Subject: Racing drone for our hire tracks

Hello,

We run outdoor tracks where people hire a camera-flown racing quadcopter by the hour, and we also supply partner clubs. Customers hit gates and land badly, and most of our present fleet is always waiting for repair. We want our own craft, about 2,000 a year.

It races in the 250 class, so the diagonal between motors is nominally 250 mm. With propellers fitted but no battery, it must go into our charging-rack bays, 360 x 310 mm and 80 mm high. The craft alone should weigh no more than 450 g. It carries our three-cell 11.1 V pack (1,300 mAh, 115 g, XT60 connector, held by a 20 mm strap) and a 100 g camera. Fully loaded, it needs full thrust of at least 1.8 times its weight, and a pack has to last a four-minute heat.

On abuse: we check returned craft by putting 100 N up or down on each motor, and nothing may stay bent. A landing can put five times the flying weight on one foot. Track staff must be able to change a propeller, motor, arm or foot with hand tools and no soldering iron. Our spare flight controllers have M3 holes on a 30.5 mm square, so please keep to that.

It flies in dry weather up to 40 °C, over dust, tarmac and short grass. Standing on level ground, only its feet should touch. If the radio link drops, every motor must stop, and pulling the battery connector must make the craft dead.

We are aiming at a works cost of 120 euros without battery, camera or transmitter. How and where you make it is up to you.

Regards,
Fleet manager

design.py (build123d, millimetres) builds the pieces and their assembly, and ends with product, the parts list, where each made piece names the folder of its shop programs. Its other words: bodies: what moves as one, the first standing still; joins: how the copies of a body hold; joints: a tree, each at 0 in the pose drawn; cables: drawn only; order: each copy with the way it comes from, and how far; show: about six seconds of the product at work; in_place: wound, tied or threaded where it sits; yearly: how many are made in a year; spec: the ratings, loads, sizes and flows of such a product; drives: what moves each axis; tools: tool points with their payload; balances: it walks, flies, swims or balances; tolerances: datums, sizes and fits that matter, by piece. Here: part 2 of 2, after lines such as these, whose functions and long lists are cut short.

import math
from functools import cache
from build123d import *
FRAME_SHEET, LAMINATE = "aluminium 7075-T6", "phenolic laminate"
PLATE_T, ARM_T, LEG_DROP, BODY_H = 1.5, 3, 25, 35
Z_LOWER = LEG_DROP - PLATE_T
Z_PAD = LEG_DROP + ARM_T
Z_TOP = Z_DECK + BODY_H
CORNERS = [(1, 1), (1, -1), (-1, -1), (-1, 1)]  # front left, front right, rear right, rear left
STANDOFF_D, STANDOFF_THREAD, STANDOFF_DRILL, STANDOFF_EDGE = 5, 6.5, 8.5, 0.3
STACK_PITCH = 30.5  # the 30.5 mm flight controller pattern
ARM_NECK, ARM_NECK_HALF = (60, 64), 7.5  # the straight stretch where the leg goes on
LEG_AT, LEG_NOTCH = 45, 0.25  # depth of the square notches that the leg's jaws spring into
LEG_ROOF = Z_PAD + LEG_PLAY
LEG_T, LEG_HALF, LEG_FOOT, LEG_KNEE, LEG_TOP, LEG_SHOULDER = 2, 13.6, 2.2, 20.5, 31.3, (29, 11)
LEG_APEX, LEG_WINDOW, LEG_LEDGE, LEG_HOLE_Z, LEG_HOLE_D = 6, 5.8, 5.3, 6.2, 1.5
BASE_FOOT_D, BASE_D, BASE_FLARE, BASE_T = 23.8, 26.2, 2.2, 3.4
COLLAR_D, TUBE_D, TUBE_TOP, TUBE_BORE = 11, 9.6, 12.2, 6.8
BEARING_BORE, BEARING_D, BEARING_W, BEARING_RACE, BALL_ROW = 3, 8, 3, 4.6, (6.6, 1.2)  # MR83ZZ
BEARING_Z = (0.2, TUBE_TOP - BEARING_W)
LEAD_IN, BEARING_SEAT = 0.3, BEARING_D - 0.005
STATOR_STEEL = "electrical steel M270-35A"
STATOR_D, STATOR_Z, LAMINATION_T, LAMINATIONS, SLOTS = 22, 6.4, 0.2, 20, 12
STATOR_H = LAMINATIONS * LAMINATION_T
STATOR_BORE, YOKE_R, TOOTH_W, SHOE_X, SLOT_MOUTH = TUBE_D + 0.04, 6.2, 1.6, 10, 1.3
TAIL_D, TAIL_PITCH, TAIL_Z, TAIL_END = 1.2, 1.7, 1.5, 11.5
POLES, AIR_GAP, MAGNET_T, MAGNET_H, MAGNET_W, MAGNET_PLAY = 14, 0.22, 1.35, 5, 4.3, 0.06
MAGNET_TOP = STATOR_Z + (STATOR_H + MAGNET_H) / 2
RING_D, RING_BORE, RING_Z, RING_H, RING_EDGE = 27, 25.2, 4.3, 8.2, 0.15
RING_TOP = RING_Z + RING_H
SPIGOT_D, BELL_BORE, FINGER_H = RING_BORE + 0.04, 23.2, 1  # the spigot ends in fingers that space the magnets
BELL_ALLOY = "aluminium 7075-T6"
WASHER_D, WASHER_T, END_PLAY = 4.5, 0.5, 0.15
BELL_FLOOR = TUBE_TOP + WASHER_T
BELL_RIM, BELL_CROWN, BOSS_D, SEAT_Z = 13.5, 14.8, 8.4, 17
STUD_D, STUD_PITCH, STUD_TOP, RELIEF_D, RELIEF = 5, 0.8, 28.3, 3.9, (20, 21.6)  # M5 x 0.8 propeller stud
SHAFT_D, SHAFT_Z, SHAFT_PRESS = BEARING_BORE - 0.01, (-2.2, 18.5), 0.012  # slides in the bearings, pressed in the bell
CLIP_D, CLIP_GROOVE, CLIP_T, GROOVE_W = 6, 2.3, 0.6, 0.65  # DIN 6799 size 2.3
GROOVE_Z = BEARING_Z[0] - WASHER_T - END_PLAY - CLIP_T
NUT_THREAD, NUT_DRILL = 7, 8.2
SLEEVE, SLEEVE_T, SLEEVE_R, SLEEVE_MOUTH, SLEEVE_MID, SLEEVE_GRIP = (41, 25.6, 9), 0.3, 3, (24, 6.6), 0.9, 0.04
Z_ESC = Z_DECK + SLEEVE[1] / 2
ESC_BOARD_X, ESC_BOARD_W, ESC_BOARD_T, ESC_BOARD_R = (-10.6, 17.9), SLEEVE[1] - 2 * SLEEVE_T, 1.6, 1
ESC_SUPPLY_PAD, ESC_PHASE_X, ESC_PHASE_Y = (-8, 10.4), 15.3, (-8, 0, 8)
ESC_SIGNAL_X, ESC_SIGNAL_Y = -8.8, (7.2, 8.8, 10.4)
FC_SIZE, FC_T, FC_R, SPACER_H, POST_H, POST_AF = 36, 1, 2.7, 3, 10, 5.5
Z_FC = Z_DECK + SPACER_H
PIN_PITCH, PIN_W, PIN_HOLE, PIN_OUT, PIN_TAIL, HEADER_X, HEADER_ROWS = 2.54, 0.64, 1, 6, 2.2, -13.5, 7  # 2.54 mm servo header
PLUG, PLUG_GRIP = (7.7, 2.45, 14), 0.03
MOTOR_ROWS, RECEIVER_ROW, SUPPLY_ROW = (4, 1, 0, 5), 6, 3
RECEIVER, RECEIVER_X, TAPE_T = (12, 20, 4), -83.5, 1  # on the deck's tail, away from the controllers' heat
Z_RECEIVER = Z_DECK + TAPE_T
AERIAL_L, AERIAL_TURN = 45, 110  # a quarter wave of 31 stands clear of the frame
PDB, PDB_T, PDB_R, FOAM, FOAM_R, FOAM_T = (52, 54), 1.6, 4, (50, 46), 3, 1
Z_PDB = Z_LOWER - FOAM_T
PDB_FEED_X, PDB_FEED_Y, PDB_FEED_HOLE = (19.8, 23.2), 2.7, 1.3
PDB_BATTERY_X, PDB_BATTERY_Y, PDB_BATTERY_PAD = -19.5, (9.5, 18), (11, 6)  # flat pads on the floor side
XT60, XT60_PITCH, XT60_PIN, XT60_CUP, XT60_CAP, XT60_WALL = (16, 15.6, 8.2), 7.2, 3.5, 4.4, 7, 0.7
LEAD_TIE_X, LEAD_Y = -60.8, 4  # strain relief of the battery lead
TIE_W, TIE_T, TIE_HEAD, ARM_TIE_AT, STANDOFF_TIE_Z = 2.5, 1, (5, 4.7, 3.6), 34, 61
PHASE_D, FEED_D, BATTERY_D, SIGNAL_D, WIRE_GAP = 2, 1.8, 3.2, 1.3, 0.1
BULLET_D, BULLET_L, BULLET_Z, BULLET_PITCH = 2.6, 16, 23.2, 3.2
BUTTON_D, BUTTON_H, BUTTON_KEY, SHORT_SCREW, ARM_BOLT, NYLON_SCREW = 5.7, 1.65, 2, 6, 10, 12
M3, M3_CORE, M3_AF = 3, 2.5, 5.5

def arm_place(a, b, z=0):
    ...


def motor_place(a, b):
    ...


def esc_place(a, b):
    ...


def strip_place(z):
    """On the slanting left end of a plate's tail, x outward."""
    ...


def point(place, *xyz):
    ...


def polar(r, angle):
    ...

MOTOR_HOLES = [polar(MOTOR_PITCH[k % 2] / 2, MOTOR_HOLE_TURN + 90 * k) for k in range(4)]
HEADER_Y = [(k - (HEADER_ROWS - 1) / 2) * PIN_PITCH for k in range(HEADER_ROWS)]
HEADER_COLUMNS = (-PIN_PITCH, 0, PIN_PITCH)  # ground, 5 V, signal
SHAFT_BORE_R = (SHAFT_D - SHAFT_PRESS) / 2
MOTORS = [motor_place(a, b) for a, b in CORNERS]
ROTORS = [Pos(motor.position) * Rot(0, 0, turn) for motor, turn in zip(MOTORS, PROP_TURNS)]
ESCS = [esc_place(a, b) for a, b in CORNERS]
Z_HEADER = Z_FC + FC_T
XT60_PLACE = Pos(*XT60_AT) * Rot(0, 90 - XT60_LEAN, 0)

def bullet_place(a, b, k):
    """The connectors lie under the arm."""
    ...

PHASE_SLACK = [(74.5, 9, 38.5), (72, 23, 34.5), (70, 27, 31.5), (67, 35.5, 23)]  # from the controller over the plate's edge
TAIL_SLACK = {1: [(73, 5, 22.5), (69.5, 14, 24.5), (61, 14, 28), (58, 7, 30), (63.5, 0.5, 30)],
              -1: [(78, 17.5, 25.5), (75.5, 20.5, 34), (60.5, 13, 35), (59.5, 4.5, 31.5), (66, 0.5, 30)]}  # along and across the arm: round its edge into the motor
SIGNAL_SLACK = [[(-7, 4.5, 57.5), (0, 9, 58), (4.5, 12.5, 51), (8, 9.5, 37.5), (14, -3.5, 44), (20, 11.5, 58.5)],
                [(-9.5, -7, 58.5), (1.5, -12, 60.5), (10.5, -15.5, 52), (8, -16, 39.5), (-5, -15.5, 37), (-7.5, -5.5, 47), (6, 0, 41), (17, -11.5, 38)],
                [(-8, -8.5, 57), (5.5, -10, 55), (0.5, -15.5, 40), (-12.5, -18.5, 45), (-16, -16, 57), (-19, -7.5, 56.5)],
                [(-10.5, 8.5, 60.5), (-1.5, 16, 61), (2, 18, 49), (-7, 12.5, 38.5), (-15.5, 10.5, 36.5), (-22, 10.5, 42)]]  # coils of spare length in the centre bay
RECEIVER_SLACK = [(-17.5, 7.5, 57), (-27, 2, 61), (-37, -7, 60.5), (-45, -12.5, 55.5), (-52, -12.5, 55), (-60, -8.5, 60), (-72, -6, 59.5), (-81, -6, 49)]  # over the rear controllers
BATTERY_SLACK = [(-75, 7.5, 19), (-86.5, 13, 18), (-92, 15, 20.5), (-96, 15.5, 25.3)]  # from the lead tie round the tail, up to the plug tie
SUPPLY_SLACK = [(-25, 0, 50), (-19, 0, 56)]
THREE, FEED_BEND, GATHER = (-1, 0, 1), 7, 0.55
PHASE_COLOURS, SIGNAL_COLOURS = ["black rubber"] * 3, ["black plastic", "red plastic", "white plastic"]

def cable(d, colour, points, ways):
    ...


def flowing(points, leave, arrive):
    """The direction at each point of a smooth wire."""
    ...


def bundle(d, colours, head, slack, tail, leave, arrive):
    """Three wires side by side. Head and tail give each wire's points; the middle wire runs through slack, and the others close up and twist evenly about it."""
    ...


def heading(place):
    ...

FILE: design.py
def phase_wires(a, b):
    """From the controller under the arm, through its tie and the leg to the connectors."""
    esc, arm, up = esc_place(a, b), arm_place(a, b), -a * b
    head = [[point(esc, ESC_PHASE_X, -up * y, -PHASE_D / 2) for y in ESC_PHASE_Y]]
    tail = [[point(arm, ARM_TIE_AT, up * k * (PHASE_D + WIRE_GAP), LEG_DROP - PHASE_D / 2 - WIRE_GAP) for k in THREE], [bullet_place(a, b, a * k).position for k in THREE]]
    return bundle(PHASE_D, PHASE_COLOURS, head, [(a * x, b * y, z) for x, y, z in PHASE_SLACK], tail, (a, -0.25 * b, 0), heading(bullet_place(a, b, 0)))


def motor_wires(a, b):
    arm, motor = arm_place(a, b), motor_place(a, b)
    head = [[point(bullet_place(a, b, k), BULLET_L, 0, 0) for k in THREE]]
    tail = [[point(motor, -TAIL_END, -b * k * TAIL_PITCH, TAIL_Z + 0.1) for k in THREE]]
    return bundle(TAIL_D, PHASE_COLOURS, head, [point(arm, s, -b * v, z) for s, v, z in TAIL_SLACK[a]], tail, heading(bullet_place(a, b, 0)), heading(arm))


def feed_pad(a, b, pole):
    """Where a controller's red (-1) or black (1) wire stands in the power board: the upper wire takes the inner hole."""
    upper = point(esc_place(a, b), 0, pole, 0).Z > Z_ESC
    return a * PDB_FEED_X[not upper], b * PDB_FEED_Y


def feed_wires(a, b):
    wires = []
    for pole, colour in ((-1, "red rubber"), (1, "black rubber")):
        pad, (x, y) = point(esc_place(a, b), ESC_SUPPLY_PAD[0], pole * ESC_SUPPLY_PAD[1], -FEED_D / 2), feed_pad(a, b, pole)
        wires.append(cable(FEED_D, colour, [(x, y, Z_PDB), (x, y, pad.Z - FEED_BEND), (x + a * FEED_BEND, y, pad.Z), pad], [(0, 0, 1)] * 2 + [(a, 0, 0)] * 2))
    return wires


def battery_wires():
    z, wires = Z_PDB - PDB_T - BATTERY_D / 2, []
    for k, y, colour in zip((-1, 1), PDB_BATTERY_Y, ("red rubber", "black rubber")):
        side = k * (BATTERY_D + WIRE_GAP) / 2
        way = [(PDB_BATTERY_X, y, z), (-40, LEAD_Y + 1.5 + side + k, z), (LEAD_TIE_X, LEAD_Y + side, Z_LOWER - BATTERY_D / 2), *[Vector(p) + (0, side + k * 0.4, 0) for p in BATTERY_SLACK],
               *[point(XT60_PLACE, x, k * XT60_PITCH / 2, 0) for x in (XT60_CAP + 5, XT60_CUP)]]
        ways = flowing(way, (-1, 0, 0), -heading(XT60_PLACE))
        wires.append(cable(BATTERY_D, colour, way, [*ways[:-2], ways[-1], ways[-1]]))
    return wires


def supply_wires():
    """5 V from the power board to a spare row of the flight controller's header."""
    top, wires = Z_HEADER + PIN_PITCH + PLUG[2], []
    for x, column, colour in zip(PDB_FEED_X, HEADER_COLUMNS, SIGNAL_COLOURS):
        over = [Vector(p) + Vector(-1, 0, 1) * (x - PDB_FEED_X[0]) / 2 for p in SUPPLY_SLACK]
        way = [(-x, 0, Z_PDB), (-x, 0, Z_FC), *over, (HEADER_X + column, HEADER_Y[SUPPLY_ROW], top)]
        wires.append(cable(SIGNAL_D, colour, way, flowing(way, (0, 0, 1), (0, 0, -1))))
    return wires


def signal_wires(row, slack, tail, arrive):
    head = [[Vector(HEADER_X + x, HEADER_Y[row], Z_HEADER + PIN_PITCH + PLUG[2]) for x in HEADER_COLUMNS]]
    return bundle(SIGNAL_D, SIGNAL_COLOURS, head, slack, tail, (0, 0, 1), arrive)


def all_cables():
    wires = battery_wires() + supply_wires()
    for (a, b), esc, row, slack in zip(CORNERS, ESCS, MOTOR_ROWS, SIGNAL_SLACK):
        tail = [[point(esc, x, y, ESC_BOARD_T + SIGNAL_D / 2) for y in ESC_SIGNAL_Y[::-1]] for x in (-SLEEVE[0] / 2 - 1, ESC_SIGNAL_X)]
        wires += phase_wires(a, b) + motor_wires(a, b) + feed_wires(a, b) + signal_wires(row, slack, tail, (a, 0, 0))
    x, y, _ = RECEIVER_SLACK[-1]
    wires += signal_wires(RECEIVER_ROW, RECEIVER_SLACK, [[Vector(x, y + k * (SIGNAL_D + WIRE_GAP), Z_RECEIVER + RECEIVER[2]) for k in THREE]], (0, 0, -1))
    root, way = Vector(RECEIVER_X - RECEIVER[0] / 2 + 2, RECEIVER[1] / 2, Z_RECEIVER + RECEIVER[2] / 2), Vector(*polar(1, AERIAL_TURN))
    return wires + [cable(SIGNAL_D, "black plastic", [root, root + way * AERIAL_L], [way, way])]  # the stiff aerial stands out sideways from the tail, 12 under the propellers


# ---- Product
def copies(name, count=4, first=1):
    return [f"{name}-{k}" for k in range(first, first + count)]


def of_motor(name, motor, each):
    return copies(name, each, motor * each + 1)


def handed(motor):
    """Bell, propeller and nut of a motor."""
    hand, way, k = ("right-hand", "left-hand")[motor % 2], ("CCW", "CW")[motor % 2], motor // 2 + 1
    return f"Bell {hand}-{k}", f"Propeller {way}-{k}", f"Dome nut {hand}-{k}"


def made(folder, material, finish, **more):
    return {"folder": folder, "material": material, "finish": finish, **more}


def bought(name, material, finish, grams, **more):
    return {"bought": name, "material": material, "finish": finish, "grams": grams, **more}


def thread(male, d, pitch, start, end, at=(0, 0)):
    return {"male": male, "d": d, "pitch": pitch, "from": [*at, start], "to": [*at, end]}


def put(names, way, travel):
    return {"put": [names] if isinstance(names, str) else names, "from": list(way), "travel": travel}


def motor_joins(m):
    n, bell = m + 1, handed(m)[0]
    base, shaft, ring, stack = f"Motor base-{n}", f"Motor shaft-{n}", f"Rotor ring-{n}", of_motor("Stator lamination", m, LAMINATIONS)
    return [*[[lamination, base, "glue"] for lamination in stack], *[[lower, upper, "glue"] for lower, upper in zip(stack, stack[1:])],
            [f"Stator insulation-{n}", stack[-1], "glue"], [f"Stator winding-{n}", f"Stator insulation-{n}", "tie"],
            *[[race, base, "press"] for race in of_motor("Bearing outer ring", m, 2)],
            [shaft, bell, "press"], [ring, bell, "press"],  # both with retaining compound as well
            *[[magnet, ring, "glue"] for magnet in of_motor("Rotor magnet", m, POLES)],
            [f"E-clip-{n}", shaft, "snap"], [f"Leg-{n}", f"Arm-{n}", "snap"], [f"Arm tie-{n}", f"Arm-{n}", "tie"],
            [f"Input capacitor-{n}", f"Speed controller board-{n}", "solder"], [f"Thermal pad-{n}", f"Speed controller board-{n}", "glue"],
            [f"Heat spreader-{n}", f"Thermal pad-{n}", "glue"],
            [f"Shrink sleeve-{n}", f"Speed controller board-{n}", "clamp"]]  # shrunk tight over board and spreader, its ends closing round them


def motor_steps(m):
    """A motor, a controller and an arm, each built aside."""
    n, bell, (a, b) = m + 1, handed(m)[0], CORNERS[m]
    outer, inner, washers = (of_motor(name, m, 2) for name in ("Bearing outer ring", "Bearing inner ring", "Thrust washer"))
    along, stack = heading(arm_place(a, b)), of_motor("Stator lamination", m, LAMINATIONS)
    # The rotor is balanced to G6.3 with a dab of putty between two magnets
    # The stack is bonded in an oven on a keyed mandrel, and is dipped hot in epoxy powder before it is wound
    return [{"group": f"rotor {n}", "steps": [{"put": [bell]}, put(f"Motor shaft-{n}", BELOW, 10), put(f"Rotor ring-{n}", BELOW, 20),
                                              put(of_motor("Rotor magnet", m, POLES), BELOW, 15), put(washers[1], BELOW, 20)]},
            {"group": f"stator {n}", "steps": [{"put": stack[:1]}, *[put(lamination, ABOVE, 10) for lamination in stack[1:]],
                                               {"put": [f"Stator insulation-{n}"], "in_place": "poured"}, {"put": [f"Stator winding-{n}"], "in_place": "wound"}]},
            {"group": f"motor {n}", "steps": [{"put": [f"Motor base-{n}"]}, put([outer[0], inner[0]], BELOW, 8), put([outer[1], inner[1]], ABOVE, 8), put(f"@stator {n}", ABOVE, 15),
                                              put(f"@rotor {n}", ABOVE, 20), put(washers[0], BELOW, 6), put(f"E-clip-{n}", -heading(ROTORS[m]), 20)]},
            {"group": f"controller {n}", "steps": [{"put": [f"Speed controller board-{n}"]}, put(f"Input capacitor-{n}", (-a, 0, 0), 10), put(f"Thermal pad-{n}", (0, b, 0), 10),
                                                   put(f"Heat spreader-{n}", (0, b, 0), 10), {"put": [f"Shrink sleeve-{n}"], "in_place": "shrunk"}]},
            {"group": f"arm {n}", "steps": [{"put": [f"Arm-{n}"]}, {"put": [f"Leg-{n}"], "path": [list(along * (sum(ARM_NECK) / 2 - LEG_AT)), [0, 0, -12]]}]}]


ABOVE, BELOW = (0, 0, 1), (0, 0, -1)
NAMES = ["front left", "front right", "rear right", "rear left"]
JOINTS = [f"{name} rotor" for name in NAMES]
CARBON, FRAME_BLACK, BLACK_STEEL, BLACK_ALLOY = "#2a2a2c plastic", "#2a2a2c anodised", "blackened steel", "black anodised"
STUD_THREAD = [thread(True, STUD_D, STUD_PITCH, STUD_TOP, RELIEF[1])]
NUT_THREADS = [thread(False, STUD_D, STUD_PITCH, 0, NUT_THREAD)]
BEARING = "ball bearing MR83ZZ, 3 x 8 x 3"
TIE, SHORT_TIE = "cable tie 2.5 x 160, nylon, 80 N", "cable tie 2.5 x 100, nylon, 80 N"
BATTERY_PLUG = "XT60H battery plug with cap, male, keyed, 60 A"
SERVO_PLUGS = copies("Servo plug", len(MOTOR_ROWS) + 2)

product = {
    "name": "250 FPV racing quadcopter",
    "yearly": 2000,
    "pieces": {
        "Top plate": made("top_plate", LAMINATE, CARBON),
        "Sandwich plate": made("sandwich_plate", FRAME_SHEET, FRAME_BLACK),
        "Arm": made("arm", FRAME_SHEET, FRAME_BLACK),
        "Leg": made("leg", LAMINATE, CARBON),
        "Standoff": made("standoff", "aluminium 6061-T6", "#d01c3c anodised", threads=[thread(False, M3, 0.5, 0, STANDOFF_THREAD), thread(False, M3, 0.5, BODY_H, BODY_H - STANDOFF_THREAD)]),
        "Motor base": made("motor_base", "aluminium 6061-T6", BLACK_ALLOY, threads=[thread(False, M3, 0.5, 0, BASE_T, at) for at in MOTOR_HOLES]),
        "Stator lamination": made("stator_lamination", STATOR_STEEL, "steel"),
        "Motor shaft": made("motor_shaft", "stainless steel 420", "stainless steel"),
        "Rotor ring": made("rotor_ring", "mild steel S235", "#1f7fe8 paint"),
        "Bell right-hand": made("bell_right", BELL_ALLOY, BLACK_ALLOY, threads=STUD_THREAD),
        "Bell left-hand": made("bell_left", BELL_ALLOY, BLACK_ALLOY, threads=STUD_THREAD),
        "Dome nut right-hand": made("dome_nut_right", "aluminium 6061-T6", BLACK_ALLOY, threads=NUT_THREADS),
        "Dome nut left-hand": made("dome_nut_left", "aluminium 6061-T6", "aluminium", threads=NUT_THREADS),
        "Propeller CCW": made("propeller_ccw", "PA6", "#ff7f1e plastic"),
        "Propeller CW": made("propeller_cw", "PA6", "#ff7f1e plastic"),
        "Speed controller board": made("speed_controller", "FR4", "red plastic"),
        "Heat spreader": made("heat_spreader", "aluminium 5052-H32", "aluminium"),
        "Flight controller": made("flight_controller", "FR4", "black plastic"),
        "Power board": made("power_board", "FR4", "#1a6a9a plastic"),
        "Foam pad": made("foam_pad", "foam", "black foam"),
        "Arm bolt": {"bought": f"ISO7380 M3x{ARM_BOLT}", "finish": BLACK_STEEL},
        "Lock nut": {"bought": "ISO10511 M3", "finish": BLACK_STEEL},
        "Standoff screw, thread lock": {"bought": f"ISO7380 M3x{SHORT_SCREW}", "finish": BLACK_STEEL},
        "Bright screw, thread lock": {"bought": f"ISO7380 M3x{SHORT_SCREW}", "finish": "chrome"},
        "Motor screw, thread lock": {"bought": f"ISO7380 M3x{SHORT_SCREW}", "finish": BLACK_STEEL},
        "E-clip": {"bought": "DIN6799 2.3", "finish": BLACK_STEEL},
        "Stator winding": bought("enamelled copper wire, three-phase winding of brushless outrunner motor 2204, 2300 KV", "copper", "copper", 4.5),  # only the wire is bought, and the shop winds it
        "Stator insulation": bought("epoxy resin coating powder, class F, fused 0.15 thick", "epoxy resin", "#2f7d4a plastic", 0.2),
        "Rotor magnet": bought(f"neodymium arc magnet N45SH, {MAGNET_H} x {MAGNET_W} x {MAGNET_T}", "neodymium", "nickel", 0.22),
        "Bearing outer ring": bought(BEARING, "bearing steel", "steel", 0.5),
        "Bearing inner ring": bought(BEARING, "bearing steel", "steel", 0.2),
        "Thrust washer": bought("brass shim washer 3 x 4.5 x 0.5", "brass", "brass", 0.04),
        "Input capacitor": bought("electrolytic capacitor 330 uF 25 V, 105 C, low ESR, 8 x 14", "aluminium", "#123c34 plastic", 1.3),
        "Thermal pad": bought("silicone thermal gap pad 12 x 23 x 1.5, adhesive on both faces", "silicone", "grey rubber", 1),
        "Shrink sleeve": bought("heat-shrink tube 35 flat x 45, polyolefin", "polyolefin", "#1e1e21 plastic", 0.9, flexible=True),
        "Yellow tie": bought(TIE, "pa66", "#d8dc28 plastic", 0.35, flexible=True),
        "Black tie": bought(TIE, "pa66", "black plastic", 0.35, flexible=True),
        **{tie: bought(SHORT_TIE, "pa66", "black plastic", 0.25, flexible=True) for tie in ("Arm tie", "Lead tie", "Receiver tie", "Standoff tie", "Plug tie")},
        "Board tie": bought(TIE, "pa66", "black plastic", 0.45, flexible=True),
        "Bullet connector": bought("2 mm bullet connector pair, 20 A, sleeved", "brass", "#e4dedb plastic", 0.5),  # plug and socket as one
        "Pin header": bought("pin header 3x7, 2.54 mm pitch, straight", "brass in PBT", "black plastic", 1.2),
        "Servo plug": bought("servo plug, 3 pins, 2.54 mm pitch, keyed, 3 A", "PBT", "black plastic", 0.4),
        "Nylon spacer": bought("hexagon spacer M3 x 3, tapped through, 5.5 across flats, nylon", "pa66", "black plastic", 0.07, threads=[thread(False, M3, 0.5, 0, SPACER_H)]),
        "Nylon post": bought("hexagon standoff M3 x 10, female-female, 5.5 across flats, nylon", "pa66", "#ece6dc plastic", 0.25, threads=[thread(False, M3, 0.5, 0, POST_H)]),
        "Nylon screw": bought("nylon pan head screw M3 x 12", "pa66", "#ece6dc plastic", 0.14, threads=[thread(True, M3, 0.5, 0, -NYLON_SCREW)]),
        "Receiver": bought("2.4 GHz eight-channel PPM radio receiver with wire aerial, 5 V 0.2 W", "ABS", "#38383c plastic", 1.6),
        "Foam tape": bought("double-sided foam tape 19 x 11 x 1", "foam", "#d8c8a0 foam", 0.05),
        "Edge strip": bought("silicone edge strip, U-shaped for 1.5 sheet, 10 long, adhesive inside", "silicone", "black rubber", 0.1),
        "Battery plug": bought(BATTERY_PLUG, "nylon and brass", "#e8c020 plastic", 3.5),
        "Plug cap": bought(BATTERY_PLUG, "pa66", "#55585c plastic", 0.6),
    },
    "bodies": {"frame": ["Sandwich plate-1"],
               **{joint: [*handed(m), f"Motor shaft-{m + 1}", f"Rotor ring-{m + 1}", f"E-clip-{m + 1}", *of_motor("Rotor magnet", m, POLES),
                          *of_motor("Bearing inner ring", m, 2), *of_motor("Thrust washer", m, 2)] for m, joint in enumerate(JOINTS)}},
    "joins": [*[join for m in range(4) for join in motor_joins(m)],
              *[[f"{tie}-{k}", held, "tie"] for tie, first in (("Yellow tie", 1), ("Black tie", 3)) for k in (1, 2) for held in ("Sandwich plate-1", *copies("Shrink sleeve", 2, first))],
              *[[tie, held, "tie"] for tie in copies("Board tie", 2) for held in ("Sandwich plate-1", "Power board-1")],
              ["Lead tie-1", "Sandwich plate-2", "tie"], ["Standoff tie-1", "Standoff-3", "tie"], ["Plug tie-1", "Standoff-4", "tie"],
              *[[f"Edge strip-{k}", f"Sandwich plate-{k}", "glue"] for k in (1, 2)], ["Foam pad-1", "Power board-1", "glue"],
              ["Foam tape-1", "Sandwich plate-1", "glue"], ["Receiver-1", "Foam tape-1", "glue"], *[["Receiver tie-1", held, "tie"] for held in ("Receiver-1", "Sandwich plate-2")],
              ["Pin header-1", "Flight controller-1", "solder"], *[[plug, "Pin header-1", "press"] for plug in SERVO_PLUGS]],  # the plugs hold by sprung contacts
    "joints": [{"name": joint, "type": "hinge", "on": "frame", "moves": joint, "at": list(motor.position), "axis": [0, 0, 1]} for joint, motor in zip(JOINTS, MOTORS)],
    # 4.15 mN m an ampere: 7.5 A at full throttle, 12 A in a burst; 20,000 rpm under load
    "drives": [{"joint": joint, "by": [f"Stator winding-{n}", f"Rotor ring-{n}"], "rated": 0.03, "peak": 0.05, "speed": 120000} for n, joint in enumerate(JOINTS, 1)],
    "tools": [{"on": "Top plate-1", "at": [0, 0, Z_TOP + PLATE_T], "payload_kg": 0.215}],  # the strapped-on pack and a small camera
    "balances": True,  # it flies
    # At the worst of these limits, and with magnets 0.03 too thick, the air gap of 0.22 keeps 0.07; the end play of 0.15 stays between 0.03 and 0.27
    "tolerances": {"Motor base": {"general": "ISO 2768-mK", "datums": [[BASE_FOOT_D / 2 - 0.5, 0, 0], [BEARING_SEAT / 2, 0, BEARING_W / 2]],
                                  "features": [*[{"at": [0, 0, z + BEARING_W / 2], "d": BEARING_SEAT, "size": "JS6", "position": 0.02, "ra": 0.8} for z in BEARING_Z],
                                               *[{"at": [(TUBE_BORE + BEARING_SEAT) / 4, 0, z], "place": 0.02} for z in (BEARING_Z[0] + BEARING_W, BEARING_Z[1])],
                                               {"at": [TUBE_D / 2, 0, STATOR_Z + STATOR_H / 2], "size": "h7", "position": 0.02}]},
                   "Stator lamination": {"general": "ISO 2768-mK", "datums": [[STATOR_BORE / 2 + 0.5, 0, 0], [STATOR_BORE / 2, 0, LAMINATION_T / 2]],
                                         "features": [{"at": [STATOR_BORE / 2, 0, LAMINATION_T / 2], "size": "JS10"}, {"at": [STATOR_D / 2, 0, LAMINATION_T / 2], "size": "h10", "position": 0.07}]},
                   **{bell: {"general": "ISO 2768-mK", "datums": [[WASHER_D / 2, 0, BELL_FLOOR], [SHAFT_BORE_R, 0, BELL_CROWN]],
                             "features": [{"at": [SHAFT_BORE_R, 0, BELL_CROWN], "size": "JS6"}, {"at": [SHAFT_BORE_R / 2, 0, SHAFT_Z[1]], "place": 0.02},
                                          {"at": [SPIGOT_D / 2, 0, (MAGNET_TOP + RING_TOP) / 2], "size": "js6", "position": 0.02},
                                          {"at": [STUD_D / 2, 0, (SEAT_Z + RELIEF[0]) / 2], "size": "h8", "position": 0.03}]}
                      for bell in ("Bell right-hand", "Bell left-hand")},
                   "Rotor ring": {"general": "ISO 2768-mK", "features": [{"at": [RING_BORE / 2, 0, MAGNET_TOP], "size": "JS7"}]},
                   "Motor shaft": {"general": "ISO 2768-mK", "datums": [[0, 0, SHAFT_Z[1]]],
                                   "features": [{"at": [SHAFT_D / 2, 0, STATOR_Z], "size": "js5", "ra": 0.4}, {"at": [(CLIP_GROOVE + SHAFT_D) / 4, 0, GROOVE_Z], "place": 0.02}]},
                   "Leg": {"general": "ISO 2768-mK", "datums": [[LEG_DROP, LEG_LEDGE + 0.5, LEG_T / 2]], "features": [{"at": [LEG_ROOF, ARM_NECK_HALF, LEG_T / 2], "place": 0.03}]}},
    # 11.1 V, 30 A, 48 A peak, unfused as on all such craft: the pilot's three-cell pack -> XT60 -> 14 AWG lead -> power board -> a 20 AWG pair to each speed controller (7.5 A, 12 A peak)
    # Phases, 11.1 V, 12 A peak: each controller's three half-bridges -> three wires -> bullet connectors -> its motor's winding
    # 5 V, 2 A: the power board's step-down converter -> 26 AWG pair -> flight controller (0.05 A; 3.3 V, gyro on board) -> receiver (0.04 A); and pads for the pilot's camera and transmitter (0.6 A)
    # 5 V, 0.015 A: each controller's regulator feeds its own processor alone; the red wire of its signal lead ends on a dead pad
    # Throttle: receiver -> flight controller -> white of each signal lead, 1 to 2 ms. Loss of signal stops the motors; pulling the XT60 isolates all; a controller that reaches 90 C throttles back
    "cables": all_cables(),
    "order": [*[step for m in range(4) for step in motor_steps(m)],
              {"group": "flight controller", "steps": [{"put": ["Flight controller-1"]}, put("Pin header-1", ABOVE, 10)]},
              {"group": "lower plate", "steps": [{"put": ["Sandwich plate-2"]}, put("Edge strip-2", heading(strip_place(Z_LOWER)), 10), {"put": ["Lead tie-1"], "in_place": "threaded"}]},
              {"group": "power board", "steps": [{"put": ["Power board-1"]}, put("Foam pad-1", ABOVE, 10)]},
              {"put": ["Sandwich plate-1"]}, put("Edge strip-1", heading(strip_place(Z_PAD)), 10), put(copies("Standoff", 8), ABOVE, 10), put(copies("Standoff screw, thread lock", 8), BELOW, 12),
              *[step for k in range(1, 5) for step in (put(f"Nylon screw-{k}", BELOW, 15), put(f"Nylon spacer-{k}", ABOVE, 45))],
              put("@flight controller", ABOVE, 45), put(copies("Nylon post"), ABOVE, 45), *[put(f"@controller {n}", ABOVE, 45) for n in range(1, 5)],
              {"put": copies("Yellow tie", 2) + copies("Black tie", 2), "in_place": "tied"},
              # From here to the nuts the deck lies upside down on a cradle that backs the bolts' heads: the bolts locate the bare arms and the lower plate
              put(copies("Arm bolt", 16), ABOVE, 45), *[put(f"@arm {n}", BELOW, 15) for n in range(1, 5)], put("@lower plate", BELOW, 30), put(copies("Lock nut", 16), BELOW, 10),
              *[step for m in range(4) for step in (put(f"@motor {m + 1}", ABOVE, 10), put(of_motor("Motor screw, thread lock", m, 4), BELOW, 12))],
              put("@power board", BELOW, 25), {"put": copies("Board tie", 2), "in_place": "tied"}, put(["Battery plug-1", "Plug cap-1"], (-1, 0, 0), 30),
              *[put(copies("Bullet connector", 12)[k::3], BELOW, 25) for k in range(3)], {"put": copies("Arm tie"), "in_place": "tied"},
              put("Foam tape-1", ABOVE, 40), put("Receiver-1", ABOVE, 40), {"put": ["Receiver tie-1", "Standoff tie-1", "Plug tie-1"], "in_place": "tied"}, *[put(plug, ABOVE, 35) for plug in SERVO_PLUGS],
              put("Top plate-1", ABOVE, 15), put(copies("Standoff screw, thread lock", 6, 9) + copies("Bright screw, thread lock", 2), ABOVE, 12),
              put([handed(m)[1] for m in range(4)], ABOVE, 20), put([handed(m)[2] for m in range(4)], ABOVE, 12)],
    "show": [{"move": dict(zip(JOINTS, turns)), "seconds": 1.5, "steady": True} for turns in
             ((360, -360, 360, -360), (1440, -1440, 1440, -1440), (2880, -2160, 2160, -2880), (4320, -2880, 3600, -3600))],
    "spec": {"grams": 410,
             "volts": 11.1, "use": "outdoor",
             "loads": [{"on": f"Motor base-{n}", "newtons": 3, "way": [0, 0, 1]} for n in range(1, 5)],  # full thrust
             "mates": [["Flight controller-1", f"holes {STACK_PITCH}"]]},
}
